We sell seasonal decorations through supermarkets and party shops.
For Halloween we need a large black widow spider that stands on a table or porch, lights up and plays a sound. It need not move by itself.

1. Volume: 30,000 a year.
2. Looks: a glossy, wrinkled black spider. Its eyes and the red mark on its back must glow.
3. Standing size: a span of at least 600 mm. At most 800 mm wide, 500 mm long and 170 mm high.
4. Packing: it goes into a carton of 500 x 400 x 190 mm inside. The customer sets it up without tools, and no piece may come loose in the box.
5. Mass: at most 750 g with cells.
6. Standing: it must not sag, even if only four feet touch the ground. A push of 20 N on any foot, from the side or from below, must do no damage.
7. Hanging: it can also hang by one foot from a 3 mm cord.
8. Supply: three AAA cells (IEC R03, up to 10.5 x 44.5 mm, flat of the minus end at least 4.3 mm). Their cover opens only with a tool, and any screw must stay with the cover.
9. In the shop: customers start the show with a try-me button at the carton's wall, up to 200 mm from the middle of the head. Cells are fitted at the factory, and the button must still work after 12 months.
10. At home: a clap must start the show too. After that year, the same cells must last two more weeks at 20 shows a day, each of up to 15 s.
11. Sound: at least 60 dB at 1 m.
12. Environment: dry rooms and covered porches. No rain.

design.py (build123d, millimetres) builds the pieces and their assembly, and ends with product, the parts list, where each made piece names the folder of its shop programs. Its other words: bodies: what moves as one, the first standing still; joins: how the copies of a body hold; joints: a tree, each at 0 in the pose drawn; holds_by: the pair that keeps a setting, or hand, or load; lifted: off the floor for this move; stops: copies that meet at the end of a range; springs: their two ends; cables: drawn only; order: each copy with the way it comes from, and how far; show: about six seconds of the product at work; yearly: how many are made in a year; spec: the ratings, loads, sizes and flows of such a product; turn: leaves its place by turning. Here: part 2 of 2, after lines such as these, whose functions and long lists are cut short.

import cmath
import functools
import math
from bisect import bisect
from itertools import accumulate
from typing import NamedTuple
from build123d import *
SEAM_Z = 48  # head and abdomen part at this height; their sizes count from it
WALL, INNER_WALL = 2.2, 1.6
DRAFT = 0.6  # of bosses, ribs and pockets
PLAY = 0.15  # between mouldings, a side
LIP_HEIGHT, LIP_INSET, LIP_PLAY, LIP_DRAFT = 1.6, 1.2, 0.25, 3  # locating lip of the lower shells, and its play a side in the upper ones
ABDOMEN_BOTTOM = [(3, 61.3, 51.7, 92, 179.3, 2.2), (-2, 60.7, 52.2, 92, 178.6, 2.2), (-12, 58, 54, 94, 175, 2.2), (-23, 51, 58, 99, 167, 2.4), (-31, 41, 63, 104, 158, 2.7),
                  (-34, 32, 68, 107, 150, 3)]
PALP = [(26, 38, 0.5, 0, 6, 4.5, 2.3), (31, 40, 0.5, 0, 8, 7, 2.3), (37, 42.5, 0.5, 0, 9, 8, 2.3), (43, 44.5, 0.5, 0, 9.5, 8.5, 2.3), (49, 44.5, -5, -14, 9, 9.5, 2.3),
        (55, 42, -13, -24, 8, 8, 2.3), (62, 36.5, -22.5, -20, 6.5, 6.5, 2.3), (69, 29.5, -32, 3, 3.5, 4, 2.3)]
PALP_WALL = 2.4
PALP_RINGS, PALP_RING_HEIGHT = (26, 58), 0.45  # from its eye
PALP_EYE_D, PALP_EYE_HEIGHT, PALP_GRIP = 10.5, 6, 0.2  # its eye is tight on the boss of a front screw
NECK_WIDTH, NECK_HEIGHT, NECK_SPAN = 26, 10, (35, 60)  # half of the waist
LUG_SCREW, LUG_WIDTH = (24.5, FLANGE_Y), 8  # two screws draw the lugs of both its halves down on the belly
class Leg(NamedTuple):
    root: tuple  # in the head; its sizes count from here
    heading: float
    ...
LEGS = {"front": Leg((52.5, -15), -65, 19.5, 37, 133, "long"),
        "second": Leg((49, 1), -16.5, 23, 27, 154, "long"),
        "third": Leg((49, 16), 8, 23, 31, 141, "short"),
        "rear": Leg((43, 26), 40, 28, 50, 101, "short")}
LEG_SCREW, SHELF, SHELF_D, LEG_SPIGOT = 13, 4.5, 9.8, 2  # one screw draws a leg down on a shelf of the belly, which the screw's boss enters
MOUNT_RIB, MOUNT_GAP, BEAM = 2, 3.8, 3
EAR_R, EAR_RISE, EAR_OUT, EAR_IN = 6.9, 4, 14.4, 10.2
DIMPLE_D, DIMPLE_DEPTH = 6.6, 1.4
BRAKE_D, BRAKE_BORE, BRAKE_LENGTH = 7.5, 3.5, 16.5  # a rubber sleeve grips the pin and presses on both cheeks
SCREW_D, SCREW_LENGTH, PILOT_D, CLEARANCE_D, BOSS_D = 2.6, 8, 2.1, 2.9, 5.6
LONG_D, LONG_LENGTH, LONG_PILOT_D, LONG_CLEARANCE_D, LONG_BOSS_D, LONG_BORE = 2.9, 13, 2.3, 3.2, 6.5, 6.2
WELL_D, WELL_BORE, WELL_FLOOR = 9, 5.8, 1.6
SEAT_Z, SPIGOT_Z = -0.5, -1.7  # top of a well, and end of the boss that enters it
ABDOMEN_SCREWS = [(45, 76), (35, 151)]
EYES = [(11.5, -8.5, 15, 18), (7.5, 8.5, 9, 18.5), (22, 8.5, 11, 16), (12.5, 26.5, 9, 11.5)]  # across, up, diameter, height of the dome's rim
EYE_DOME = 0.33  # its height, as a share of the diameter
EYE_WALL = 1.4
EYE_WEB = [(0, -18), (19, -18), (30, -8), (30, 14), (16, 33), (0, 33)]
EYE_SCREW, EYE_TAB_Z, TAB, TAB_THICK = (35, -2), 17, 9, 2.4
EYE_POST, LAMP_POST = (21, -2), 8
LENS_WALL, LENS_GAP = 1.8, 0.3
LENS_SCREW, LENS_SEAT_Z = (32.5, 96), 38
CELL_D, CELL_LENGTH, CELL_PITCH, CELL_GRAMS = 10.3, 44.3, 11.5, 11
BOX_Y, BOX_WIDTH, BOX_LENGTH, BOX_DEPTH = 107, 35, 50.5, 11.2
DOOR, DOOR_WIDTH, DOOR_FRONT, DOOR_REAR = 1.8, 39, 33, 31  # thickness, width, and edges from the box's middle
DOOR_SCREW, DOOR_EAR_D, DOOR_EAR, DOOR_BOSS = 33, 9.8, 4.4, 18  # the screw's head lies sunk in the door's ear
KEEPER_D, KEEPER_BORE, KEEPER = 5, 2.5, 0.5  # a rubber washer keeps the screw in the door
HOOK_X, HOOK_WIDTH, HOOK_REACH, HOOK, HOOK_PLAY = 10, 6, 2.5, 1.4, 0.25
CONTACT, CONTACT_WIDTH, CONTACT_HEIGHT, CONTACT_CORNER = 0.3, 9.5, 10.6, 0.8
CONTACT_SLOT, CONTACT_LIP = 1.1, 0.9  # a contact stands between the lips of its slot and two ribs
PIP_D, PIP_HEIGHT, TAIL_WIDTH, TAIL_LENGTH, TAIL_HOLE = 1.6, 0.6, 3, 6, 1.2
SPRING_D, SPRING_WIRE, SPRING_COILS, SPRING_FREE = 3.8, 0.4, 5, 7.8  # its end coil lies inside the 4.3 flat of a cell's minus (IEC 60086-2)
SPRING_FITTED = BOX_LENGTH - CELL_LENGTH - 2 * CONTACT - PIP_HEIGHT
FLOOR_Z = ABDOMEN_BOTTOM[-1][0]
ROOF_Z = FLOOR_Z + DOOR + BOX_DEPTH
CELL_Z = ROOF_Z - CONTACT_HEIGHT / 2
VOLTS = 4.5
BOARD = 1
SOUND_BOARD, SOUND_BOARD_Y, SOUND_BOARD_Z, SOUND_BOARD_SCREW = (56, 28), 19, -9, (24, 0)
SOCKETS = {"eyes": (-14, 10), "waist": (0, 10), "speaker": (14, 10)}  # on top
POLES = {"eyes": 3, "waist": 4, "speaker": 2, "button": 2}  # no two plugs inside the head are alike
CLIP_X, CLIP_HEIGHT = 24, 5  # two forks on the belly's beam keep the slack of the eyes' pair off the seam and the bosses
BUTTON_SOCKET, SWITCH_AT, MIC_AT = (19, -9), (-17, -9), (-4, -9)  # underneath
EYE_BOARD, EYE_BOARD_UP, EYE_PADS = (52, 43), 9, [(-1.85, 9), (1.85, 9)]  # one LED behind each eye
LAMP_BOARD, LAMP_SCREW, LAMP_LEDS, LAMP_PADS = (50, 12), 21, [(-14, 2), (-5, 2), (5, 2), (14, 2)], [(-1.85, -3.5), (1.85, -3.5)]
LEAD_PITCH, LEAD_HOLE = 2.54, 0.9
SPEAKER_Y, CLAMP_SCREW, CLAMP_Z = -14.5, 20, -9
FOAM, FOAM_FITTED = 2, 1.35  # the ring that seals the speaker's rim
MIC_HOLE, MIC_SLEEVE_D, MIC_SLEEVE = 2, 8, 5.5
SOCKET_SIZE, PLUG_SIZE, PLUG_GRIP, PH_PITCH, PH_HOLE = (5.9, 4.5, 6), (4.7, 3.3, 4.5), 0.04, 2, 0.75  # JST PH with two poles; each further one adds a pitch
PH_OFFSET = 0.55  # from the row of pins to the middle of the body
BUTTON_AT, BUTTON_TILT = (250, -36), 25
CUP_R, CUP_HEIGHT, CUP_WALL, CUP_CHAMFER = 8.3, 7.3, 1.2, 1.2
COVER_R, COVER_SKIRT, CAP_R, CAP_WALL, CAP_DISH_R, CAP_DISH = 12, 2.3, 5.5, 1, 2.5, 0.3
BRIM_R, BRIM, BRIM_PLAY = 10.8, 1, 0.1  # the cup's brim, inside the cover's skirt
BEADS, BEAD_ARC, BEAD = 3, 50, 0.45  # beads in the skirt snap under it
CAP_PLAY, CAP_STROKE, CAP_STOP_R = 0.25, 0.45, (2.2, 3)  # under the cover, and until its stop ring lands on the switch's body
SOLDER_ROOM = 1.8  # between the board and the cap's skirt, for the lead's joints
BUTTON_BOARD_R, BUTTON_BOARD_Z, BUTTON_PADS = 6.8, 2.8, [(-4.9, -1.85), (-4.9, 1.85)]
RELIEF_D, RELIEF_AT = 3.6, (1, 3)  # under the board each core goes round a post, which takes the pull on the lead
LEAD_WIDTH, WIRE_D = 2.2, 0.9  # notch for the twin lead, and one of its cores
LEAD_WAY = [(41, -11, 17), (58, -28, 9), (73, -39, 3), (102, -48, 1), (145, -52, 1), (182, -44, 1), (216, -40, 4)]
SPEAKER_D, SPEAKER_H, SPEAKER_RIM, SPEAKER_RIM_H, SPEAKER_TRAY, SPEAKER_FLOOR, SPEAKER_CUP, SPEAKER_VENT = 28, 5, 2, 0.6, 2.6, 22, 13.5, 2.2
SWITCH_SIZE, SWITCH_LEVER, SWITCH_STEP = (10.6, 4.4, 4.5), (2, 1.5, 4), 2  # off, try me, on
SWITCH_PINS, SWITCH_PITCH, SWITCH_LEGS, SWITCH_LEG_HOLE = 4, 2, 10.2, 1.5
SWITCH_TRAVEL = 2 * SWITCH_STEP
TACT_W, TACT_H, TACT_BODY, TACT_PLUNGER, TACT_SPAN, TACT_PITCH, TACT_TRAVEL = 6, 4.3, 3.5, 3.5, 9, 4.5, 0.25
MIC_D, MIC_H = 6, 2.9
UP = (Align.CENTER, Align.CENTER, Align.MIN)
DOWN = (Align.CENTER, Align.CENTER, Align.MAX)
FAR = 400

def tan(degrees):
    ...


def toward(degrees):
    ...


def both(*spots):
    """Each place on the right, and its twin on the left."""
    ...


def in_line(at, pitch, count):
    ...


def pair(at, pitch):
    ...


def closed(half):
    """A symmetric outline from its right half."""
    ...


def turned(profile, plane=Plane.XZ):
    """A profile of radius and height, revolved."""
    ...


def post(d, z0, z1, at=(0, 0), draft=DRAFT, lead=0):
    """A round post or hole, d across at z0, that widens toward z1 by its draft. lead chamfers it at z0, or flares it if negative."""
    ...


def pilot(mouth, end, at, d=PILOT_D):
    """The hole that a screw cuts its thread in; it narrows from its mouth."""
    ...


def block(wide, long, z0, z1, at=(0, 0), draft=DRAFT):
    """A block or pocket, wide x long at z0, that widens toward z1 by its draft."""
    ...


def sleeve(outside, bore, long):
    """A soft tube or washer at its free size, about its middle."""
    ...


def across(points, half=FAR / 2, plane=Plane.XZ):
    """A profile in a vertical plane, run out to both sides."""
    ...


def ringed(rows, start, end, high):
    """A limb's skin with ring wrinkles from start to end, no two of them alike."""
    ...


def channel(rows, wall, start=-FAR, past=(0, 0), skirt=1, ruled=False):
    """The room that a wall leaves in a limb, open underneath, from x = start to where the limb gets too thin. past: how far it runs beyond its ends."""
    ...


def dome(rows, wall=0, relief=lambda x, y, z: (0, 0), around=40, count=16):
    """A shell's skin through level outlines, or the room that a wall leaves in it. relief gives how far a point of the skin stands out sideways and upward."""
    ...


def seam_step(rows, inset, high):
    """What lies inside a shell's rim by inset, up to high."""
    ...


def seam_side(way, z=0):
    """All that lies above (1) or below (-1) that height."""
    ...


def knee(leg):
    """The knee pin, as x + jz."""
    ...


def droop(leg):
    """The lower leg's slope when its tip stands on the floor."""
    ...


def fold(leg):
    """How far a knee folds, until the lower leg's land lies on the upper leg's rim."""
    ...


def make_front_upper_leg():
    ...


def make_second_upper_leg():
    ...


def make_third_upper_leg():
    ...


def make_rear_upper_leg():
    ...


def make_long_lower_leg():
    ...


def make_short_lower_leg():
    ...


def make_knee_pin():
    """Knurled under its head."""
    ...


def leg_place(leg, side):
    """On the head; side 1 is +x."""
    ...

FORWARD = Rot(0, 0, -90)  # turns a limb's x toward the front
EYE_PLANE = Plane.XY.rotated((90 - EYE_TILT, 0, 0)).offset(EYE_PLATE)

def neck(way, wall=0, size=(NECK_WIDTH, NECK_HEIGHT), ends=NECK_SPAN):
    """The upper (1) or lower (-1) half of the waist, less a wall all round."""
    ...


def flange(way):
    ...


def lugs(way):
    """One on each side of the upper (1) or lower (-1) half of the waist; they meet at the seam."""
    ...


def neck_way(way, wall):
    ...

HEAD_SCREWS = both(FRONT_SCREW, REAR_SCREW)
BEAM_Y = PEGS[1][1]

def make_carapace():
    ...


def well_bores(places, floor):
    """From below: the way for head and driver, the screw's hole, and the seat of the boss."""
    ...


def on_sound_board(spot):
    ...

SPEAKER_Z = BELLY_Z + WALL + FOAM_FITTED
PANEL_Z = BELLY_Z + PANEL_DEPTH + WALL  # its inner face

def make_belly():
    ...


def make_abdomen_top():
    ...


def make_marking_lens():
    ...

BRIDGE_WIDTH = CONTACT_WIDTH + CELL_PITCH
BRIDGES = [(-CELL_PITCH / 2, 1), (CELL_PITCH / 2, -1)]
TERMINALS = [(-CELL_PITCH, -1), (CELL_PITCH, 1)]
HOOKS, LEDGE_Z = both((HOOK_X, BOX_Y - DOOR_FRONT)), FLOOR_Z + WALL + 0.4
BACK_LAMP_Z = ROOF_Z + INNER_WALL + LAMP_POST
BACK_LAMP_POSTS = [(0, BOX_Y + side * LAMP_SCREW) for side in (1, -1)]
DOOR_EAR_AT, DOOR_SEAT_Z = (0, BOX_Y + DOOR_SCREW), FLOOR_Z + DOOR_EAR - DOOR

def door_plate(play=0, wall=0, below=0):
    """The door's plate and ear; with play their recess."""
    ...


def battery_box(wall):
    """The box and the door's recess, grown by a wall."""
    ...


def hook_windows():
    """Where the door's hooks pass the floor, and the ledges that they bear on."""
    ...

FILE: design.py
@functools.cache
def make_abdomen_bottom():
    face, keeper = BOX_LENGTH / 2 - CONTACT - PLAY, FLOOR_Z + DOOR_EAR + KEEPER + 2 * PLAY
    with BuildPart() as room:
        add(seam_side(1))
        add(seam_step(ABDOMEN_BOTTOM, LIP_INSET, LIP_HEIGHT), mode=Mode.SUBTRACT)
        add(dome(ABDOMEN_BOTTOM, WALL))
        add([neck_way(-1, WALL), block(NECK_WIDTH - 2 * WALL, 12, 0, 5, (0, ABDOMEN_BOTTOM[0][2]), 0)])
        add([post(WELL_D, SEAT_Z, FLOOR_Z, at) for at in both(*ABDOMEN_SCREWS)], mode=Mode.SUBTRACT)
        add(battery_box(INNER_WALL), mode=Mode.SUBTRACT)
        add([post(LONG_BOSS_D, FLOOR_Z + DOOR_BOSS, FLOOR_Z, DOOR_EAR_AT), *(post(BOSS_D, BACK_LAMP_Z, ROOF_Z, at) for at in BACK_LAMP_POSTS)], mode=Mode.SUBTRACT)
    with BuildPart() as pocket:
        add(block(BOX_WIDTH, 2 * (face - CONTACT_LIP), ROOF_Z, FLOOR_Z, (0, BOX_Y)))
        add([block(1.2, BOX_LENGTH, ROOF_Z - 2.5, ROOF_Z + 1, (side * CELL_PITCH / 2, BOX_Y)) for side in (1, -1)], mode=Mode.SUBTRACT)  # ribs part the cells
        for wide, places in ((BRIDGE_WIDTH, BRIDGES), (CONTACT_WIDTH, TERMINALS)):
            for x, end in places:
                add(block(wide + 2 * PLAY, CONTACT_SLOT, ROOF_Z, FLOOR_Z, (x, BOX_Y + end * (face + CONTACT_SLOT / 2))))
                add(block(wide - 2 * CONTACT_LIP, 2 * CONTACT_LIP, ROOF_Z, FLOOR_Z, (x, BOX_Y + end * (face + 0.2 - CONTACT_LIP))))
                ribs = pair((x, BOX_Y + end * (BOX_LENGTH / 2 + 1)), wide - 2 * CONTACT_LIP - 2)
                add([block(1, 2, ROOF_Z + 1, CELL_Z, at, 0) for at in ribs], mode=Mode.SUBTRACT)
        add([block(TAIL_WIDTH + 0.6, CONTACT_SLOT, ROOF_Z, ROOF_Z + 3, (x, BOX_Y + end * (face + CONTACT_SLOT / 2 - PLAY)), 0) for x, end in BRIDGES + TERMINALS])
        add(door_plate(PLAY, below=1))
        add(hook_windows())
        add([post(KEEPER_D + 0.6, keeper, FLOOR_Z, DOOR_EAR_AT), pilot(keeper, FLOOR_Z + DOOR_BOSS - 1.5, DOOR_EAR_AT, LONG_PILOT_D)])
    with BuildPart() as shell:
        add(dome(ABDOMEN_BOTTOM))
        add([neck(-1), flange(-1), lugs(-1)])
        add(room.part, mode=Mode.SUBTRACT)
        add(pocket.part, mode=Mode.SUBTRACT)
        add([*well_bores(both(*ABDOMEN_SCREWS), FLOOR_Z), *(pilot(BACK_LAMP_Z, ROOF_Z + INNER_WALL, at) for at in BACK_LAMP_POSTS)], mode=Mode.SUBTRACT)
    return shell.part


def make_battery_door():
    ledge = LEDGE_Z + HOOK_PLAY
    with BuildPart() as door:
        add(door_plate())
        for x, y in HOOKS:
            with BuildSketch(Plane.YZ.offset(x)):
                Polygon((y - 0.05, FLOOR_Z), (y + HOOK + 0.1, FLOOR_Z), (y + HOOK, ledge + HOOK), (y - HOOK_REACH, ledge + HOOK), (y - HOOK_REACH, ledge + 0.5),
                        (y - HOOK_REACH + 1, ledge), (y - 0.05, ledge), align=None)
            extrude(amount=HOOK_WIDTH / 2, both=True)
        add([post(LONG_BORE, DOOR_SEAT_Z, FLOOR_Z, DOOR_EAR_AT), post(LONG_CLEARANCE_D, DOOR_SEAT_Z, FLOOR_Z + DOOR_EAR, DOOR_EAR_AT, 0)], mode=Mode.SUBTRACT)
    return door.part


BRIDGE_PIPS, END_PIPS = (-CELL_PITCH / 2, CELL_PITCH / 2), (0,)
TAIL_BEND = CONTACT_HEIGHT / 2 + INNER_WALL - CONTACT  # where the tail's bend starts; its inside radius is one thickness
TAIL_FLAT = CONTACT_HEIGHT / 2 + TAIL_LENGTH - TAIL_BEND - 1.5 * CONTACT * math.pi / 2  # what then lies on the roof


def contact_blank(wide, pips):
    """Flat on z = 0; its tail points to +y. A pip meets a cell's plus, or centres a spring."""
    with BuildPart() as blank:
        with BuildSketch():
            RectangleRounded(wide, CONTACT_HEIGHT, CONTACT_CORNER)
            with Locations((0, (CONTACT_HEIGHT + TAIL_LENGTH) / 2 - 1)):
                RectangleRounded(TAIL_WIDTH, TAIL_LENGTH + 2, CONTACT_CORNER)
            with Locations((0, CONTACT_HEIGHT / 2 + TAIL_LENGTH - TAIL_WIDTH / 2)):
                Circle(TAIL_HOLE / 2, mode=Mode.SUBTRACT)
        extrude(amount=CONTACT)
        for z, mode in ((CONTACT, Mode.ADD), (0, Mode.SUBTRACT)):
            with Locations(*[(x, 0, z) for x in pips]):
                Cone(PIP_D / 2 + PIP_HEIGHT, PIP_D / 2, PIP_HEIGHT, align=UP, mode=mode)
    return blank.part


def make_contact(wide, pips):
    """As fitted: its tail has passed the box's roof, and is bent down on it."""
    blank, flat_from = contact_blank(wide, pips), CONTACT_HEIGHT / 2 + TAIL_LENGTH - TAIL_FLAT
    bend = Axis((0, TAIL_BEND, 2 * CONTACT), (1, 0, 0))
    with BuildPart() as contact:
        add(blank.split(Plane.XZ.offset(-TAIL_BEND), Keep.TOP))
        revolve(contact.faces().sort_by(Axis.Y)[-1], bend, 90)
        add((Pos(0, TAIL_BEND - flat_from) * blank.split(Plane.XZ.offset(-flat_from), Keep.BOTTOM)).rotate(bend, 90))
    return contact.part


def make_bridge_contact():
    return make_contact(BRIDGE_WIDTH, BRIDGE_PIPS)


def make_end_contact():
    return make_contact(CONTACT_WIDTH, END_PIPS)


def make_cell_spring():
    with BuildPart() as spring:
        Cylinder(SPRING_D / 2, SPRING_FITTED, align=UP)
        Cylinder(SPRING_D / 2 - SPRING_WIRE, SPRING_FITTED, align=UP, mode=Mode.SUBTRACT)
    return spring.part


def eye_stalk(d, high, wall=0):
    """A domed stalk on z = 0, or the room that a wall leaves in it."""
    r, foot, rise = d / 2 - PLAY, -INNER_WALL - wall, EYE_DOME * d
    ball = (r * r + rise * rise) / (2 * rise)
    centre = high + rise - ball
    rim = (r - wall, centre + math.sqrt((ball - wall) ** 2 - (r - wall) ** 2))
    with BuildPart() as stalk:
        with BuildSketch(Plane.XZ):
            with BuildLine():
                Polyline((0, high + rise - wall), (0, foot), (rim[0] + (rim[1] - foot) * tan(DRAFT), foot), rim)
                RadiusArc((0, high + rise - wall), rim, ball - wall)
            make_face()
        revolve(axis=Axis.Z)
    return stalk.part


def eye_tab():
    """The section of a tab that lies level under a boss of the carapace, as y and z on the eye plate."""
    corners = ((-TAB, -TAB_THICK), (TAB / 2, -TAB_THICK), (TAB / 2, 0), (-TAB, 0), (0, 0))
    return [tuple(EYE_PLANE.to_local_coords(Vector(0, EYE_SCREW[1] + y, EYE_TAB_Z + z)))[1:] for y, z in corners]


def eye_gusset(side):
    """The wall that ties a tab to the eye plate; it leans by its draft."""
    top, bottom, low, high, _ = eye_tab()
    edge, deep = EYE_WEB[2][0] + 0.3, 2 * TAB
    with BuildPart() as gusset:
        add(across([top, bottom, low, (low[0] - 0.2, 0), (high[0], 0), high], plane=Plane.YZ))
        add(across([(side * (edge - wall - z * tan(1)), z) for wall, z in ((0, deep), (0, -deep), (INNER_WALL, -deep), (INNER_WALL, deep))]), mode=Mode.INTERSECT)
    return gusset.part


@functools.cache
def make_eye_cluster():
    """The plate's front lies on z = 0, the eyes look to +z."""
    edge, (*corners, screw) = EYE_WEB[2][0], eye_tab()
    with BuildPart() as eyes:
        with BuildSketch():
            Polygon(*closed(EYE_WEB), align=None)
        extrude(amount=-INNER_WALL)
        for x, up, d, high in EYES:
            with Locations(*both((x, up))):
                add(eye_stalk(d, high))
                add(eye_stalk(d, high, EYE_WALL), mode=Mode.SUBTRACT)
        for side in (1, -1):  # a level tab and its gusset on each side
            with BuildSketch(Plane.YZ.offset(side * edge)):
                Polygon(*corners, align=None)
            extrude(amount=side * TAB)
            add(eye_gusset(side))
            with Locations((side * EYE_SCREW[0], screw[0] - TAB_THICK - 0.6, 0)):
                Box(CLEARANCE_D, TAB * 2, FAR, align=(Align.CENTER, Align.MIN, Align.CENTER), mode=Mode.SUBTRACT)
        for at in both(EYE_POST):
            add(post(BOSS_D, -INNER_WALL - LAMP_POST, -1, at))
            add(pilot(-INNER_WALL - LAMP_POST, -INNER_WALL, at), mode=Mode.SUBTRACT)
    return eyes.part


@functools.cache
def make_right_palp():
    """Runs along x, and curls toward -y."""
    eye = PALP[0][:2]
    with BuildPart() as palp:
        add(ringed(PALP, *PALP_RINGS, PALP_RING_HEIGHT))
        add(post(PALP_EYE_D, SEAT_Z, PALP_EYE_HEIGHT, eye, -1))
        add(channel(PALP, PALP_WALL, start=eye[0] + PALP_EYE_D / 2), mode=Mode.SUBTRACT)
        add(post(BOSS_D - PALP_GRIP, SEAT_Z, 2 * PALP_EYE_HEIGHT, eye), mode=Mode.SUBTRACT)
    return palp.part


def make_left_palp():
    with BuildPart() as palp:
        add(mirror(make_right_palp(), Plane.XZ, mode=Mode.PRIVATE))
    return palp.part


def make_speaker_clamp():
    """Its ring bears on the speaker's rim at z = 0; its two ears lie on posts."""
    rim = SPEAKER_D / 2 - 0.2
    seat = CLAMP_Z - SPEAKER_Z - SPEAKER_RIM_H - 0.5
    with BuildPart() as clamp:
        add(post(2 * rim, 0, seat + INNER_WALL))
        with BuildSketch(Plane.XY.offset(seat)):
            SlotCenterToCenter(2 * CLAMP_SCREW, BOSS_D + 1.4)
            with Locations(*both((CLAMP_SCREW, 0))):
                Circle(CLEARANCE_D / 2, mode=Mode.SUBTRACT)
        extrude(amount=INNER_WALL)
        add(post(2 * (rim - INNER_WALL), 0, seat + 2 * INNER_WALL), mode=Mode.SUBTRACT)
    return clamp.part


def make_board(size, holes):
    """size: its two sides, or its radius."""
    with BuildPart() as board:
        with BuildSketch():
            if isinstance(size, tuple):
                Rectangle(*size)
            else:
                Circle(size)
            for d, places in holes:
                with Locations(*places):
                    Circle(d / 2, mode=Mode.SUBTRACT)
        extrude(amount=BOARD)
    return board.part


def make_sound_board():
    pins = [pin for name, at in {**SOCKETS, "button": BUTTON_SOCKET}.items() for pin in in_line(at, PH_PITCH, POLES[name])]
    return make_board(SOUND_BOARD, [(CLEARANCE_D, both(SOUND_BOARD_SCREW)), (PH_HOLE, pins), (SWITCH_LEG_HOLE, pair(SWITCH_AT, SWITCH_LEGS)),
                                    (LEAD_HOLE, [*pair(MIC_AT, LEAD_PITCH), *in_line(SWITCH_AT, SWITCH_PITCH, SWITCH_PINS)])])


EYE_LEDS = both(*((x, up - EYE_BOARD_UP) for x, up, _, _ in EYES))
EYE_BOARD_SCREWS, LAMP_SCREWS = both((EYE_POST[0], EYE_POST[1] - EYE_BOARD_UP)), both((LAMP_SCREW, 0))


def led_board(size, screws, pads, leds):
    return make_board(size, [(CLEARANCE_D, screws), (LEAD_HOLE, [*pads, *(p for at in leds for p in pair(at, LEAD_PITCH))])])


def make_eye_board():
    return led_board(EYE_BOARD, EYE_BOARD_SCREWS, EYE_PADS, EYE_LEDS)


def make_lamp_board():
    return led_board(LAMP_BOARD, LAMP_SCREWS, LAMP_PADS, LAMP_LEDS)


def make_button_board():
    return make_board(BUTTON_BOARD_R, [(LEAD_HOLE, BUTTON_PADS)])


# Try-me button: it stands on z = 0, and its lead leaves toward -x

CAP_Z = BUTTON_BOARD_Z + BOARD + TACT_H  # where the cap rests on the plunger
BRIM_Z, LEAD_Z = CUP_HEIGHT - BRIM, (CUP_WALL + BUTTON_BOARD_Z) / 2


def lead_notch(more=0):
    return block(BRIM_R, LEAD_WIDTH + more, CUP_WALL + 0.2 - more / 2, CUP_HEIGHT, (-BRIM_R, 0))


def make_button_cup():
    inner, ledge = CUP_R - CUP_WALL, BUTTON_BOARD_R - 0.7
    with BuildPart() as cup:
        add(turned([(0, 0), (CUP_R - CUP_CHAMFER, 0), (CUP_R - 0.1, CUP_CHAMFER), (CUP_R, BRIM_Z), (BRIM_R, BRIM_Z), (BRIM_R, BRIM_Z + BRIM / 2), (BRIM_R - 0.3, CUP_HEIGHT),
                    (inner, CUP_HEIGHT), (inner - 0.1, BUTTON_BOARD_Z), (ledge, BUTTON_BOARD_Z), (ledge - 0.05, CUP_WALL), (0, CUP_WALL)]))
        add([post(RELIEF_D, BUTTON_BOARD_Z, CUP_WALL, (RELIEF_AT[0], side * RELIEF_AT[1])) for side in (1, -1)])
        add(lead_notch(), mode=Mode.SUBTRACT)
    return cup.part


def make_button_cover():
    """Its rim is the skirt, which has nothing outside it. A bead has a lead-in of 30 degrees, and holds by a ramp of 45."""
    bore, top, low = BRIM_R + BRIM_PLAY, CUP_HEIGHT + CUP_WALL, CUP_HEIGHT - COVER_SKIRT
    root, crest = BRIM_Z + BRIM_PLAY / 2, BRIM_Z + BRIM_PLAY / 2 - BEAD
    with BuildPart() as bead:
        with BuildSketch(Plane.XZ):
            Polygon((bore + 0.3, root), (bore, root), (bore - BEAD, crest), (bore, crest - BEAD / tan(30)), (bore + 0.3, crest - BEAD / tan(30)), align=None)
        revolve(axis=Axis.Z, revolution_arc=BEAD_ARC)
    with BuildPart() as cover:
        add(turned([(CAP_R + 0.2, CUP_HEIGHT), (bore, CUP_HEIGHT), (bore, low), (COVER_R, low), (COVER_R - 0.1, top - 0.5), (COVER_R - 1.2, top + 0.4), (CUP_R + 0.8, top + 0.4),
                    (CUP_R, top), (CAP_R + 0.2, top)]))
        with PolarLocations(0, BEADS, -BEAD_ARC / 2):
            add(bead.part)
    return cover.part


def make_button_cap():
    foot, flange, top, r = CAP_Z - TACT_H + SOLDER_ROOM, CUP_HEIGHT - CAP_PLAY, CAP_Z + CUP_WALL, BUTTON_BOARD_R
    stop, (stop_in, stop_out) = CAP_Z - TACT_H + TACT_BODY + CAP_STROKE, CAP_STOP_R
    with BuildPart() as cap:
        add(turned([(0, CAP_Z), (stop_in - 0.1, CAP_Z), (stop_in, stop), (stop_out, stop), (stop_out + 0.1, CAP_Z), (CAP_R - CAP_WALL, CAP_Z), (CAP_R - CAP_WALL, flange - CAP_WALL),
                    (r - CAP_WALL, flange - CAP_WALL), (r - CAP_WALL + 0.05, foot), (r, foot), (r - 0.05, flange), (CAP_R, flange), (CAP_R, top), (0, top)]))
        fillet(cap.edges().group_by(Axis.Z)[-1], 0.7)
        add(post(2 * (CAP_DISH_R - CAP_DISH), top - CAP_DISH, top, draft=45), mode=Mode.SUBTRACT)
    return cap.part


# Bought parts


def make_screw(d, length):
    """Pan head screw for plastics."""
    with BuildPart() as screw:
        add(turned([(0, -length), (0.1 * d, -length), (d / 2, 0.8 * d - length), (d / 2, 0), (0.95 * d, 0), (0.95 * d, 0.48 * d), (0.63 * d, 0.83 * d), (0, 0.83 * d)]))
        with Locations((0, 0, 0.83 * d)):
            Box(d, 0.6, 2, mode=Mode.SUBTRACT)
            Box(0.6, d, 2, mode=Mode.SUBTRACT)
    return screw.part


def make_long_screw():
    return make_screw(LONG_D, LONG_LENGTH)


def make_short_screw():
    return make_screw(SCREW_D, SCREW_LENGTH)


def make_friction_sleeve():
    """The cheeks squeeze it by a tenth: about 55 N mm, over three times what a lower leg's weight asks."""
    return sleeve(BRAKE_D, BRAKE_BORE, BRAKE_LENGTH)


def make_screw_keeper():
    return sleeve(KEEPER_D, KEEPER_BORE, KEEPER)


def make_foam_ring():
    return sleeve(SPEAKER_D, SPEAKER_D - 2 * SPEAKER_RIM, FOAM)


def make_microphone_sleeve():
    return sleeve(MIC_SLEEVE_D, MIC_D - 0.2, MIC_SLEEVE)


def make_cell():
    r = CELL_D / 2
    return turned([(0, 0), (r - 0.4, 0), (r, 0.5), (r, CELL_LENGTH - 1.7), (r - 0.4, CELL_LENGTH - 1.2), (1.85, CELL_LENGTH - 1.2), (1.85, CELL_LENGTH), (0, CELL_LENGTH)])


def leads(pitch, long, count=2):
    return [block(0.5, 0.5, 0, -long, at, 0) for at in in_line((0, 0), pitch, count)]


def make_led():
    with BuildPart() as led:
        Cylinder(1.5, 5.16, align=UP)
        fillet(led.edges().group_by(Axis.Z)[-1], 1.4)
        Cylinder(1.9, 1, align=UP)
        add(leads(LEAD_PITCH, 4))
    return led.part


def make_microphone():
    with BuildPart() as mic:
        Cylinder(MIC_D / 2, MIC_H, align=UP)
        fillet(mic.edges().group_by(Axis.Z)[-1], 0.25)
        add(leads(LEAD_PITCH, BOARD + 1))
    return mic.part


def make_socket(poles=2):
    """About the middle of its row of pins."""
    more = (poles - 2) * PH_PITCH
    with BuildPart() as socket:
        with Locations((0, -PH_OFFSET, SOCKET_SIZE[2])):
            Box(SOCKET_SIZE[0] + more, *SOCKET_SIZE[1:], align=DOWN)
            Box(PLUG_SIZE[0] + more, *PLUG_SIZE[1:], align=DOWN, mode=Mode.SUBTRACT)
            Box(1.2 + more, SOCKET_SIZE[1], PLUG_SIZE[2], align=(Align.CENTER, Align.MIN, Align.MAX), mode=Mode.SUBTRACT)  # keyway
        add(leads(PH_PITCH, BOARD + 1.5, poles))
    return socket.part


def make_plug(poles=2):
    """Where it sits in its socket."""
    more = (poles - 2) * PH_PITCH
    with BuildPart() as plug:
        with Locations((0, -PH_OFFSET, SOCKET_SIZE[2])):
            Box(PLUG_SIZE[0] + more + PLUG_GRIP, PLUG_SIZE[1] + PLUG_GRIP, PLUG_SIZE[2], align=DOWN)
            Box(1 + more, SOCKET_SIZE[1] / 2, PLUG_SIZE[2], align=(Align.CENTER, Align.MIN, Align.MAX))  # key
            Box(SOCKET_SIZE[0] + more, SOCKET_SIZE[1], 2, align=UP)
    return plug.part


def make_eye_socket():
    return make_socket(POLES["eyes"])


def make_eye_plug():
    return make_plug(POLES["eyes"])


def make_waist_socket():
    return make_socket(POLES["waist"])


def make_waist_plug():
    return make_plug(POLES["waist"])


def make_speaker_basket():
    a, b, g = SPEAKER_D / 2 - SPEAKER_RIM - 0.8, SPEAKER_FLOOR / 2, -SPEAKER_RIM_H
    with BuildPart() as basket:
        add(turned([(0, -SPEAKER_TRAY), (b, -SPEAKER_TRAY), (a, g), (SPEAKER_D / 2, g), (SPEAKER_D / 2, g - 0.5), (a + 0.5, g - 0.5), (b + 0.4, -SPEAKER_TRAY - 0.5), (0, -SPEAKER_TRAY - 0.5)]))
        with PolarLocations((SPEAKER_CUP + SPEAKER_FLOOR) / 4, 6):
            Cylinder(SPEAKER_VENT / 2, 4 * SPEAKER_H, mode=Mode.SUBTRACT)
        with Locations((0, 0, -SPEAKER_H)):
            Cylinder(SPEAKER_CUP / 2, SPEAKER_H - SPEAKER_TRAY, align=UP)  # the magnet in its cup
        fillet(basket.edges().group_by(Axis.Z)[0], 0.5)
    return basket.part


def make_speaker_cone():
    a, g, c, low = SPEAKER_D / 2 - SPEAKER_RIM - 0.02, -SPEAKER_RIM_H, SPEAKER_CUP * 0.36, 0.6 - SPEAKER_TRAY
    film = [(a, g), (a - 2.8, g), (c, low), (0, low + 1.2)]
    return turned([*film, *((r, z + 0.25) for r, z in reversed(film))])


def make_speaker_gasket():
    with BuildPart() as gasket:
        Cylinder(SPEAKER_D / 2, SPEAKER_RIM_H, align=DOWN)
        Cylinder(SPEAKER_D / 2 - SPEAKER_RIM, SPEAKER_RIM_H, align=DOWN, mode=Mode.SUBTRACT)
    return gasket.part


SPEAKER_PADS = [(x, y, -SPEAKER_TRAY - 1.1) for x, y in pair((0, -(SPEAKER_FLOOR + SPEAKER_CUP) / 4), 2.7)]


def make_speaker_terminals():
    with BuildPart() as terminals:
        with Locations((0, *SPEAKER_PADS[0][1:])):
            Box(5.1, 3.6, 0.6, align=UP)
        with Locations(*SPEAKER_PADS):
            Cylinder(1, 0.2, align=DOWN)  # solder
    return terminals.part


def make_slide_switch_body():
    long, wide, high = SWITCH_SIZE
    with BuildPart() as body:
        Box(long - 0.4, wide - 0.4, high, align=UP)
        with Locations((0, 0, high)):
            Box(long, wide, high - 0.8, align=DOWN)  # steel frame
            Box(SWITCH_LEVER[0] + SWITCH_TRAVEL, SWITCH_LEVER[1] + 0.2, 1, align=DOWN, mode=Mode.SUBTRACT)
        with Locations((0, 0, -1.2)), GridLocations(SWITCH_PITCH, 1, SWITCH_PINS, 1):
            Box(0.6, 0.4, 4)
        with Locations((0, 0, -1)), GridLocations(SWITCH_LEGS, 1, 2, 1):
            Box(0.3, 1.1, 4)  # the frame's legs
    return body.part


def make_slide_switch_lever():
    with BuildPart() as lever:  # at off
        with Locations((-SWITCH_TRAVEL / 2, 0, SWITCH_SIZE[2] - 0.95)):
            Box(*SWITCH_LEVER[:2], SWITCH_LEVER[2] + 0.95, align=UP)
    return lever.part


def make_tact_switch_body():
    with BuildPart() as body:
        Box(TACT_W, TACT_W, TACT_BODY, align=UP)
        with GridLocations(1, TACT_PITCH, 1, 2):
            Box(TACT_SPAN, 0.7, 0.3, align=UP)  # terminals
        with Locations((0, 0, TACT_BODY)):
            Cylinder(TACT_PLUNGER / 2 + 0.1, 0.8 + TACT_TRAVEL, align=DOWN, mode=Mode.SUBTRACT)
    return body.part


def make_tact_switch_plunger():
    with BuildPart() as plunger:
        with Locations((0, 0, TACT_H)):
            Cylinder(TACT_PLUNGER / 2, TACT_H - TACT_BODY + 0.8, align=DOWN)
        chamfer(plunger.edges().group_by(Axis.Z)[-1], 0.15)
    return plunger.part


# Where the pieces sit

HEAD = Pos(0, 0, SEAM_Z)
FLIP = Rot(180, 0, 0)
FACE = HEAD * EYE_PLANE.location
EYE_LAMP = FACE * Pos(0, EYE_BOARD_UP, -INNER_WALL - LAMP_POST - BOARD)
BACK_LAMP = HEAD * Pos(0, BOX_Y, BACK_LAMP_Z) * Rot(0, 0, 90)
SOUND = HEAD * Pos(0, SOUND_BOARD_Y, SOUND_BOARD_Z)
SPEAKER = HEAD * Pos(0, SPEAKER_Y, SPEAKER_Z) * FLIP
SWITCH = SOUND * Pos(*SWITCH_AT) * FLIP
SOCKET_PLACES = {**{name: SOUND * Pos(*at, BOARD) for name, at in SOCKETS.items()}, "button": SOUND * Pos(*BUTTON_SOCKET) * FLIP}
BUTTON = Pos(*BUTTON_AT, (CUP_R - CUP_CHAMFER) * toward(BUTTON_TILT).imag) * Rot(0, BUTTON_TILT, 0)
BUTTON_BOARD = BUTTON * Pos(0, 0, BUTTON_BOARD_Z)
TACT = BUTTON_BOARD * Pos(0, 0, BOARD) * Rot(0, 0, 90)
LED_PLACES = [place * Pos(*at, BOARD) for place, leds in ((EYE_LAMP, EYE_LEDS), (BACK_LAMP, LAMP_LEDS)) for at in leds]
SPRINGS = [(-CELL_PITCH, 1), (0, -1), (CELL_PITCH, 1)]  # at each cell's minus
EIGHT = [(name, side) for name in LEGS for side in (1, -1)]


def hip(name, side):
    return HEAD * leg_place(LEGS[name], side)


def at_knee(name, side):
    return hip(name, side) * Pos(knee(LEGS[name]).real, 0, knee(LEGS[name]).imag)


def shins(lower):
    return [at_knee(name, side) * Rot(0, droop(LEGS[name]), 0) for name, side in EIGHT if LEGS[name].lower == lower]


def at_knee_pin(name, side):
    return at_knee(name, side) * Rot(side * 90, 0, 0) * Pos(0, 0, EAR_OUT - DIMPLE_DEPTH)


def at_contact(x, end):
    return HEAD * Plane((x, BOX_Y + end * BOX_LENGTH / 2, CELL_Z), x_dir=(end, 0, 0), z_dir=(0, -end, 0)).location


def from_below(places, z):
    return [HEAD * Pos(*at, z) * FLIP for at in places]


LONG_SCREWS = {"legs": [hip(name, side) * Pos(LEG_SCREW, 0, -SHELF) * FLIP for name, side in EIGHT],
               "door": from_below([DOOR_EAR_AT], DOOR_SEAT_Z),
               "waist": [HEAD * Pos(*at, WALL) for at in both(LUG_SCREW)]}
SHORT_SCREWS = {"head": from_below(HEAD_SCREWS, SPIGOT_Z - WELL_FLOOR),
                "abdomen": from_below(both(*ABDOMEN_SCREWS), SPIGOT_Z - WELL_FLOOR),
                "lens": from_below(both(LENS_SCREW), LENS_SEAT_Z - LENS_WALL),
                "eyes": from_below(both(EYE_SCREW), EYE_TAB_Z - TAB_THICK),
                "eye lamp": [EYE_LAMP * Pos(*at) * FLIP for at in EYE_BOARD_SCREWS],
                "back lamp": [BACK_LAMP * Pos(*at, BOARD) for at in LAMP_SCREWS],
                "sound board": [SOUND * Pos(*at, BOARD) for at in both(SOUND_BOARD_SCREW)],
                "clamp": [HEAD * Pos(*at, CLAMP_Z + INNER_WALL) for at in both((CLAMP_SCREW, SPEAKER_Y))]}

if __name__ == "__main__":
    long_screw, short_screw, pin, brake, led = make_long_screw(), make_short_screw(), make_knee_pin(), make_friction_sleeve(), make_led()
    bridge, terminal, spring, cell, socket, plug = make_bridge_contact(), make_end_contact(), make_cell_spring(), make_cell(), make_socket(), make_plug()
    assembly = Compound(children=[
        HEAD * make_carapace(),  # Carapace-1
        HEAD * make_belly(),  # Belly-1
        HEAD * make_abdomen_top(),  # Abdomen top-1
        HEAD * make_abdomen_bottom(),  # Abdomen bottom-1
        HEAD * make_marking_lens(),  # Marking lens-1
        HEAD * make_battery_door(),  # Battery door-1
        FACE * make_eye_cluster(),  # Eye cluster-1
        HEAD * FORWARD * make_right_palp(),  # Right palp-1
        HEAD * FORWARD * make_left_palp(),  # Left palp-1
        *[hip("front", side) * make_front_upper_leg() for side in (1, -1)],  # Front upper leg
        *[hip("second", side) * make_second_upper_leg() for side in (1, -1)],  # Second upper leg
        *[hip("third", side) * make_third_upper_leg() for side in (1, -1)],  # Third upper leg
        *[hip("rear", side) * make_rear_upper_leg() for side in (1, -1)],  # Rear upper leg
        *[place * make_long_lower_leg() for place in shins("long")],  # Long lower leg
        *[place * make_short_lower_leg() for place in shins("short")],  # Short lower leg
        *[at_knee_pin(name, side) * pin for name, side in EIGHT],  # Knee pin
        *[at_knee(name, side) * Rot(90, 0, 0) * brake for name, side in EIGHT],  # Friction sleeve
        *[at_contact(x, end) * bridge for x, end in BRIDGES],  # Bridge contact
        *[at_contact(x, end) * terminal for x, end in TERMINALS],  # End contact
        *[at_contact(x, end) * Pos(0, 0, CONTACT) * spring for x, end in SPRINGS],  # Cell spring
        *[at_contact(x, end) * Pos(0, 0, CONTACT + SPRING_FITTED) * cell for x, end in SPRINGS],  # Cell
        EYE_LAMP * make_eye_board(),  # Eye board-1
        BACK_LAMP * make_lamp_board(),  # Lamp board-1
        *[place * led for place in LED_PLACES],  # LED
        SOUND * make_sound_board(),  # Sound board-1
        *[SOCKET_PLACES[name] * socket for name in ("speaker", "button")],  # Socket
        *[SOCKET_PLACES[name] * plug for name in ("speaker", "button")],  # Plug
        SOCKET_PLACES["eyes"] * make_eye_socket(),  # Eye socket-1
        SOCKET_PLACES["eyes"] * make_eye_plug(),  # Eye plug-1
        SOCKET_PLACES["waist"] * make_waist_socket(),  # Waist socket-1
        SOCKET_PLACES["waist"] * make_waist_plug(),  # Waist plug-1
        SOUND * Pos(*MIC_AT) * FLIP * make_microphone(),  # Microphone-1
        HEAD * Pos(*on_sound_board(MIC_AT), (SOUND_BOARD_Z + PANEL_Z) / 2) * make_microphone_sleeve(),  # Microphone sleeve-1
        SWITCH * make_slide_switch_body(),  # Slide switch body-1
        SWITCH * make_slide_switch_lever(),  # Slide switch lever-1
        SPEAKER * Pos(0, 0, FOAM_FITTED / 2) * make_foam_ring(),  # Foam ring-1
        SPEAKER * make_speaker_basket(),  # Speaker basket-1
        SPEAKER * make_speaker_cone(),  # Speaker cone-1
        SPEAKER * make_speaker_gasket(),  # Speaker gasket-1
        SPEAKER * make_speaker_terminals(),  # Speaker terminals-1
        HEAD * Pos(0, SPEAKER_Y, SPEAKER_Z + SPEAKER_RIM_H + 0.5) * make_speaker_clamp(),  # Speaker clamp-1
        BUTTON * make_button_cup(),  # Button cup-1
        BUTTON * make_button_cover(),  # Button cover-1
        BUTTON * make_button_cap(),  # Button cap-1
        BUTTON_BOARD * make_button_board(),  # Button board-1
        TACT * make_tact_switch_body(),  # Tact switch body-1
        TACT * make_tact_switch_plunger(),  # Tact switch plunger-1
        *[place * long_screw for places in LONG_SCREWS.values() for place in places],  # Long screw
        *[place * short_screw for places in SHORT_SCREWS.values() for place in places],  # Short screw
        HEAD * Pos(*DOOR_EAR_AT, FLOOR_Z + DOOR_EAR + KEEPER / 2) * make_screw_keeper(),  # Screw keeper-1
    ])


def spot(place, *at):
    """A point of a placed piece, in the product."""
    return [round(v, 3) for v in (place * Pos(*at)).position]


def way(place, *along):
    return [round(a - b, 4) for a, b in zip((place * Pos(*along)).position, place.position)]


def copies(name, count, first=1):
    return [f"{name}-{first + k}" for k in range(count)]


def screws(job):
    """The names of the screws that do one job."""
    name, jobs = ("Long screw", LONG_SCREWS) if job in LONG_SCREWS else ("Short screw", SHORT_SCREWS)
    before = list(jobs)[:list(jobs).index(job)]
    return copies(name, len(jobs[job]), 1 + sum(len(jobs[other]) for other in before))


def put(names, along=None, travel=None):
    step = {"put": [names] if isinstance(names, str) else names}
    return {**step, "from": along, "travel": travel} if along else step


def group(name, *steps):
    return {"group": name, "steps": list(steps)}


def made(name, material="PP", finish="black plastic", **flags):
    return {name: {"folder": name.lower().replace(" ", "_"), "material": material, "finish": finish, **flags}}


def soft(name, bought, material="rubber NBR"):
    return {name: {"bought": bought, "material": material, "finish": "black rubber"}}


def unit(bought, parts):
    return {name: {"bought": bought, "material": material, "finish": finish, "grams": grams} for name, (material, finish, grams) in parts.items()}


class Limb(NamedTuple):
    name: str
    upper: str
    lower: str
    pin: str
    brake: str
    place: Location
    leg: Leg
    side: int


LIMBS = [Limb(f"{'right' if side > 0 else 'left'} {name}", f"{name.capitalize()} upper leg-{k % 2 + 1}", f"{LEGS[name].lower.capitalize()} lower leg-{k % 4 + 1}",
              f"Knee pin-{k + 1}", f"Friction sleeve-{k + 1}", at_knee(name, side), LEGS[name], side) for k, (name, side) in enumerate(EIGHT)]
ABOVE, BELOW, LOOK = [0, 0, 1], [0, 0, -1], way(FACE, 0, 0, 1)
BEHIND = way(FACE, 0, 0, -1)
EYE_LED_NAMES, BACK_LED_NAMES = copies("LED", len(EYE_LEDS)), copies("LED", len(LAMP_LEDS), len(EYE_LEDS) + 1)
TACT_PARTS = ["Tact switch body-1", "Tact switch plunger-1"]
PALPS = ["Right palp-1", "Left palp-1"]
SOCKET_OF = {"Waist plug-1": "Waist socket-1", "Plug-1": "Socket-1", "Eye plug-1": "Eye socket-1", "Plug-2": "Socket-2"}
SPEAKER_PARTS = ["Speaker basket-1", "Speaker cone-1", "Speaker gasket-1", "Speaker terminals-1"]


def knees(angle):
    return {f"{limb.name} knee": angle for limb in LIMBS}


def wire(finish, *points):
    return {"d": WIRE_D, "finish": finish, "through": [["frame", at, along] for at, along in points]}


def pole(name, number):
    """Where a core leaves its plug: the point, and the way that it goes."""
    return spot(SOCKET_PLACES[name], *in_line((0, 0), PH_PITCH, POLES[name])[number], SOCKET_SIZE[2] + 2), way(SOCKET_PLACES[name], 0, 0, 1)


def inside(x, y, z, *along):
    return spot(HEAD, x, y, z), list(along)


def through_waist(x):
    return [inside(x, NECK_SPAN[0], 4.5, 0, 1, 0), inside(x, NECK_SPAN[1], 3, 0, 1, 0)]


def tail_hole(x, end):
    return spot(at_contact(x, end), 0, TAIL_BEND + 2 * CONTACT, 2 * CONTACT + TAIL_FLAT - TAIL_WIDTH / 2), BELOW


def eye_loop(side):
    """The eyes' pair is 200 long, so that the carapace can lie in front of the belly while it is plugged in. Its slack lies in the two clips."""
    out, z = -side * WIRE_D / 2, SEAT_Z + WIRE_D
    clip = lambda x, along: [inside(x, BEAM_Y - along * BEAM, z, 0, along, 0), inside(x, BEAM_Y + along * BEAM, z, 0, along, 0)]
    return [inside(-19 - out, 22, 8, -0.5, -1, -0.1), *clip(-CLIP_X - out, -1), inside(-26 - out, -14, -5, 0, -1, 0), inside(-16, -23 - out, -5, 1, 0, 0),
            inside(16, -23 - out, -5, 1, 0, 0), inside(26 + out, -14, -5, 0, 1, 0), *clip(CLIP_X + out, 1),
            inside(CLIP_X + out, 22, 9, 0, 1, 0.4), inside(13, 30 + out, 13, -1, 0, 0), inside(EYE_PADS[side > 0][0], 16, 12, 0, -1, 0.3)]


def harness(side):
    """One core of each pair: -1 is plus, and red. The battery's and the back's pairs share the waist plug."""
    colour, k = "red plastic" if side < 0 else "black plastic", int(side > 0)
    (x, end), pad = TERMINALS[k], LAMP_PADS[k]
    back, battery = (at[0] for at in in_line(SOCKETS["waist"], PH_PITCH, POLES["waist"])[k::2])
    return [wire(colour, pole("waist", k + 2), *through_waist(battery), inside(x, BOX_Y + end * BOX_LENGTH / 2 - 10, -5, 0, 1, -0.5), tail_hole(x, end)),
            wire(colour, pole("waist", k), *through_waist(back), inside(-pad[1] + side, BOX_Y - 14, 3, 0, 1, 0), (spot(BACK_LAMP, *pad, BOARD), BELOW)),
            wire(colour, pole("eyes", 2 * k), *eye_loop(side), (spot(EYE_LAMP, *EYE_PADS[k], 0), LOOK)),
            wire(colour, pole("speaker", k), inside(12 + side, 22, 4, -0.4, -1, -0.2), inside(1.4 * side + 1, 2, 1.5, -0.3, -1, -0.1), (spot(SPEAKER, *SPEAKER_PADS[k]), BELOW))]


def button_lead(side):
    """One core of the twin lead."""
    start, end = pole("button", side > 0), spot(BUTTON, -CUP_R - 3, side * WIRE_D / 2, LEAD_Z)
    path = [Vector(p) for p in (start[0], *LEAD_WAY, end)]
    ways = [(b - a).normalized() for a, b in zip(path, path[2:])]
    run = [([round(v, 2) for v in p + Vector(-w.Y, w.X, 0) * (side * WIRE_D / 2)], [round(v, 3) for v in w]) for p, w in zip(path[1:], ways)]
    turns = [(complex(*RELIEF_AT) + (RELIEF_D + WIRE_D + 0.2) / 2 * toward(angle), 1j * toward(angle)) for angle in (-90, 0, 105)]
    wrap = [(spot(BUTTON, at.real, side * at.imag, LEAD_Z), way(BUTTON, along.real, side * along.imag, 0)) for at, along in turns]
    return wire("black plastic", start, *run, (end, way(BUTTON, 1, 0, 0)), *wrap, (spot(BUTTON_BOARD, *BUTTON_PADS[side > 0], 0), way(BUTTON, -1, -side, 1)))


product = {
    "name": "Halloween spider with light and sound",
    "yearly": 30000,
    "pieces": {
        **made("Carapace"), **made("Belly"), **made("Abdomen top"), **made("Abdomen bottom"), **made("Battery door"),
        **made("Marking lens", "PS", "#e0261c plastic"), **made("Eye cluster", "ABS", "#c81820 plastic"),
        **made("Right palp", "TPE"), **made("Left palp", "TPE"),
        **made("Front upper leg"), **made("Second upper leg"), **made("Third upper leg"), **made("Rear upper leg"), **made("Long lower leg"), **made("Short lower leg"),
        **made("Knee pin", "cold-heading steel C10C", "blackened steel"),
        **made("Bridge contact", "steel DC01", "nickel", set=True), **made("End contact", "steel DC01", "nickel", set=True), **made("Cell spring", "spring steel", "nickel"),
        **made("Sound board", "FR4", "green"), **made("Eye board", "FR4", "green"), **made("Lamp board", "FR4", "green"), **made("Button board", "FR4", "green"),
        **made("Speaker clamp"), **made("Button cup"), **made("Button cover"), **made("Button cap"),
        "Long screw": {"bought": f"TAPPING {LONG_D}x{LONG_LENGTH}"},
        "Short screw": {"bought": f"TAPPING {SCREW_D}x{SCREW_LENGTH}"},
        **soft("Friction sleeve", f"rubber tube {BRAKE_BORE} x {BRAKE_D}, {BRAKE_LENGTH} long, 60 Shore A"),
        **soft("Microphone sleeve", f"rubber sleeve for a {MIC_D} mm capsule, {MIC_SLEEVE_D} x {MIC_SLEEVE}"),
        **soft("Screw keeper", f"rubber retaining washer {KEEPER_BORE} x {KEEPER_D} x {KEEPER}"),
        **soft("Foam ring", f"foam ring {SPEAKER_D - 2 * SPEAKER_RIM} x {SPEAKER_D} x {FOAM}", "foam"),
        "Cell": {"bought": "CELL AAA", "grams": CELL_GRAMS},
        "LED": {"bought": "LED 3", "finish": "red plastic"},
        **unit("JST PH header B2B-PH-K, 2 poles, 2 A", {"Socket": ("PA6", "white plastic", 0.12)}),
        **unit("JST PH plug PHR-2 with crimp contacts, 2 A", {"Plug": ("PA6", "white plastic", 0.1)}),
        **unit("JST PH header B3B-PH-K, 3 poles, 2 A", {"Eye socket": ("PA6", "white plastic", 0.17)}),
        **unit("JST PH plug PHR-3 with crimp contacts, 2 A", {"Eye plug": ("PA6", "white plastic", 0.13)}),
        **unit("JST PH header B4B-PH-K, 4 poles, 2 A", {"Waist socket": ("PA6", "white plastic", 0.22)}),
        **unit("JST PH plug PHR-4 with crimp contacts, 2 A", {"Waist plug": ("PA6", "white plastic", 0.19)}),
        **unit("6 mm electret microphone with two pins", {"Microphone": ("aluminium", "aluminium", 0.25)}),
        **unit("slide switch SP3T SS-13D07, 3 positions, 2 mm travel, lever 4, 0.5 A",
               {"Slide switch body": ("steel", "zinc steel", 0.46), "Slide switch lever": ("PA6", "black plastic", 0.04)}),
        **unit("tactile switch 6 x 6 x 4.3, surface mount, 1.6 N", {"Tact switch body": ("PA6", "black plastic", 0.25), "Tact switch plunger": ("PA6", "black plastic", 0.025)}),
        **unit("small loudspeaker 28 x 5, 8 ohm, 0.5 W", {"Speaker basket": ("steel", "zinc steel", 5.2), "Speaker cone": ("polyester film", "black plastic", 0.16),
                                                          "Speaker gasket": ("card", "black plastic", 0.08), "Speaker terminals": ("FR4", "green", 0.03)}),
    },
    "bodies": {"frame": ["Carapace-1"], **{f"{limb.name} shin": [limb.lower] for limb in LIMBS},
               "switch lever": ["Slide switch lever-1"], "button cap": ["Button cap-1", "Tact switch plunger-1"]},  # the cap only rides on the plunger, with play
    "joins": [
        *([limb.pin, part, "press"] for limb in LIMBS for part in (limb.upper, limb.brake)),
        *([contact, "Abdomen bottom-1", "stake"] for contact in copies("Bridge contact", 2) + copies("End contact", 2)),
        *([spring, contact, "solder"] for spring, contact in zip(copies("Cell spring", 3), ("Bridge contact-1", "Bridge contact-2", "End contact-2"))),
        *([led, board, "solder"] for leds, board in ((EYE_LED_NAMES, "Eye board-1"), (BACK_LED_NAMES, "Lamp board-1")) for led in leds),
        *([part, "Sound board-1", "solder"] for part in (*SOCKET_OF.values(), "Microphone-1", "Slide switch body-1")),
        *([plug, socket, "press"] for plug, socket in SOCKET_OF.items()),  # a plug's detent and contacts hold it, and a hand pulls it out
        *([palp, "Carapace-1", "press"] for palp in PALPS),
        ["Tact switch body-1", "Button board-1", "solder"], ["Button cover-1", "Button cup-1", "snap"],
    ],
    "joints": [
        *({"name": f"{limb.name} knee", "type": "hinge", "on": "frame", "moves": f"{limb.name} shin", "at": spot(limb.place, 0, 0, 0), "axis": way(limb.place, 0, 1, 0),
           "range": [0, round(fold(limb.leg), 1)], "holds_by": [limb.brake, limb.lower], "lifted": True} for limb in LIMBS),
        {"name": "switch", "type": "slide", "on": "frame", "moves": "switch lever", "at": spot(SWITCH, 0, 0, SWITCH_SIZE[2]), "axis": [1, 0, 0], "range": [0, SWITCH_TRAVEL]},
        {"name": "button", "type": "slide", "on": "frame", "moves": "button cap", "at": spot(BUTTON, 0, 0, CAP_Z), "axis": way(BUTTON, 0, 0, -1), "range": [0, TACT_TRAVEL]},
    ],
    "stops": [{"joint": f"{limb.name} knee", "at": at, "between": [limb.lower, limb.upper]} for limb in LIMBS for at in (0, round(fold(limb.leg), 1))],
    "springs": [{"copy": f"Cell spring-{k + 1}", "from": ["frame", spot(at_contact(*at), 0, 0, CONTACT)], "to": ["frame", spot(at_contact(*at), 0, 0, CONTACT + SPRING_FITTED)]}
                for k, at in enumerate(SPRINGS)],
    # One rail: 4.5 V from three AAA cells, 0.22 A at most over a cycle, by the battery pair through the waist to poles 3 and 4 of J1.
    # In the plus lie the resettable fuse F1 (0.35 A), the slide switch SW1, and D1 or D2, which also guard against reversed cells.
    # SW1: off; try me, where only the button starts it, and it sleeps on some 25 uA; on, where the microphone is fed too (0.5 mA).
    # Speaker: the voice chip's DAC through Q5, 0.1 A on average, by the speaker pair from J2.
    # Lamps: Q1, 57 mA by the eyes' pair from J3, and 42 mA by the back's pair from poles 1 and 2 of J1.
    # Try-me button: one trigger input of the voice chip, by the twin lead from J4. Microphone: the other, through Q2, Q3 and the detector Q4, which Q6 mutes while it plays. There is no motor.
    "cables": [*harness(-1), *harness(1), button_lead(-1), button_lead(1)],
    "order": [
        group("eye lamp", put("Eye board-1"), put(EYE_LED_NAMES, LOOK, 10)),
        group("face", put("Eye cluster-1"), put("@eye lamp", BEHIND, 20), put(screws("eye lamp"), BEHIND, 15)),
        *(group(f"{limb.name} shin", put(limb.lower), put(limb.brake, BELOW, 15)) for limb in LIMBS),
        *(group(f"{limb.name} leg", put(limb.upper), put(f"@{limb.name} shin", way(limb.place, 1, 0, 0), 30), put(limb.pin, way(limb.place, 0, -limb.side, 0), 35)) for limb in LIMBS),
        group("back lamp", put("Lamp board-1"), put(BACK_LED_NAMES, ABOVE, 10)),
        group("rear bridge", put("Bridge contact-1"), put("Cell spring-1", [0, -1, 0], 10)),
        group("front bridge", put("Bridge contact-2"), put("Cell spring-2", [0, 1, 0], 10)),
        group("minus terminal", put("End contact-2"), put("Cell spring-3", [0, -1, 0], 10)),
        group("battery box", put("Abdomen bottom-1"), *(put(part, BELOW, 25) for part in ("End contact-1", "@rear bridge", "@front bridge", "@minus terminal")),
              put("@back lamp", ABOVE, 25), put(screws("back lamp"), ABOVE, 25)),
        group("abdomen", put("Abdomen top-1"), put("Marking lens-1", BELOW, 70), put(screws("lens"), BELOW, 50), put("@battery box", BELOW, 20), put(screws("abdomen"), BELOW, 45)),
        group("sound module", put("Sound board-1"), put(["Waist socket-1", "Socket-1", "Eye socket-1"], ABOVE, 10), put(["Socket-2", "Microphone-1"], BELOW, 10),
              put(["Slide switch body-1", "Slide switch lever-1"], BELOW, 10), put("Microphone sleeve-1", BELOW, 10)),
        group("head", put("Carapace-1"), {"put": ["@face"], "path": [way(FACE, 0, 0, -15), [0, 0, -50]]}, put(screws("eyes"), BELOW, 30), put(PALPS, BELOW, 25)),
        group("switch board", put("Button board-1"), put(TACT_PARTS, way(BUTTON, 0, 0, 1), 10)),
        group("button", put("Button cup-1"), *(put(part, way(BUTTON, 0, 0, 1), 12) for part in ("@switch board", "Button cap-1", "Button cover-1"))),
        put("Belly-1"), *(put(part, ABOVE, 25) for part in ("Foam ring-1", SPEAKER_PARTS, "Speaker clamp-1", screws("clamp"))),
        put("@sound module", ABOVE, 30), put(screws("sound board"), ABOVE, 25),
        put("@abdomen", ABOVE, 30), put(screws("waist"), ABOVE, 25), put(["Waist plug-1", "Plug-1"], ABOVE, 15),
        *(put(f"@{limb.name} leg", ABOVE, 20) for limb in LIMBS), put(screws("legs"), BELOW, 30),
        put("Eye plug-1", ABOVE, 15),  # the fitted carapace lies between the front legs meanwhile; nothing is loose in either half
        put("@head", ABOVE, 60), put(screws("head"), BELOW, 30),
        put(copies("Cell", 3), BELOW, 20), put("Screw keeper-1", BELOW, 10),
        {"put": ["Battery door-1"], "turn": {"at": spot(HEAD, 0, BOX_Y - DOOR_FRONT, FLOOR_Z), "axis": [1, 0, 0], "angle": -15}, "path": [[0, 1.8, -0.5], [0, 0, -15]]},
        put(screws("door"), BELOW, 20), put("Plug-2", BELOW, 15), put("@button", ABOVE, 20),
    ],
    "show": [{"move": knees(40), "seconds": 1.5}, {"move": knees(0), "seconds": 1.5}, {"move": {"switch": SWITCH_STEP}, "seconds": 0.4},
             {"move": {"button": TACT_TRAVEL}, "seconds": 0.3}, {"move": {"button": 0}, "light": True, "seconds": 1},
             {"move": {"switch": SWITCH_TRAVEL}, "light": False, "seconds": 0.4}, {"light": True, "seconds": 1}],
    "spec": {"size": [700, 420, 150], "grams": 592 + 3 * CELL_GRAMS, "volts": VOLTS},
}
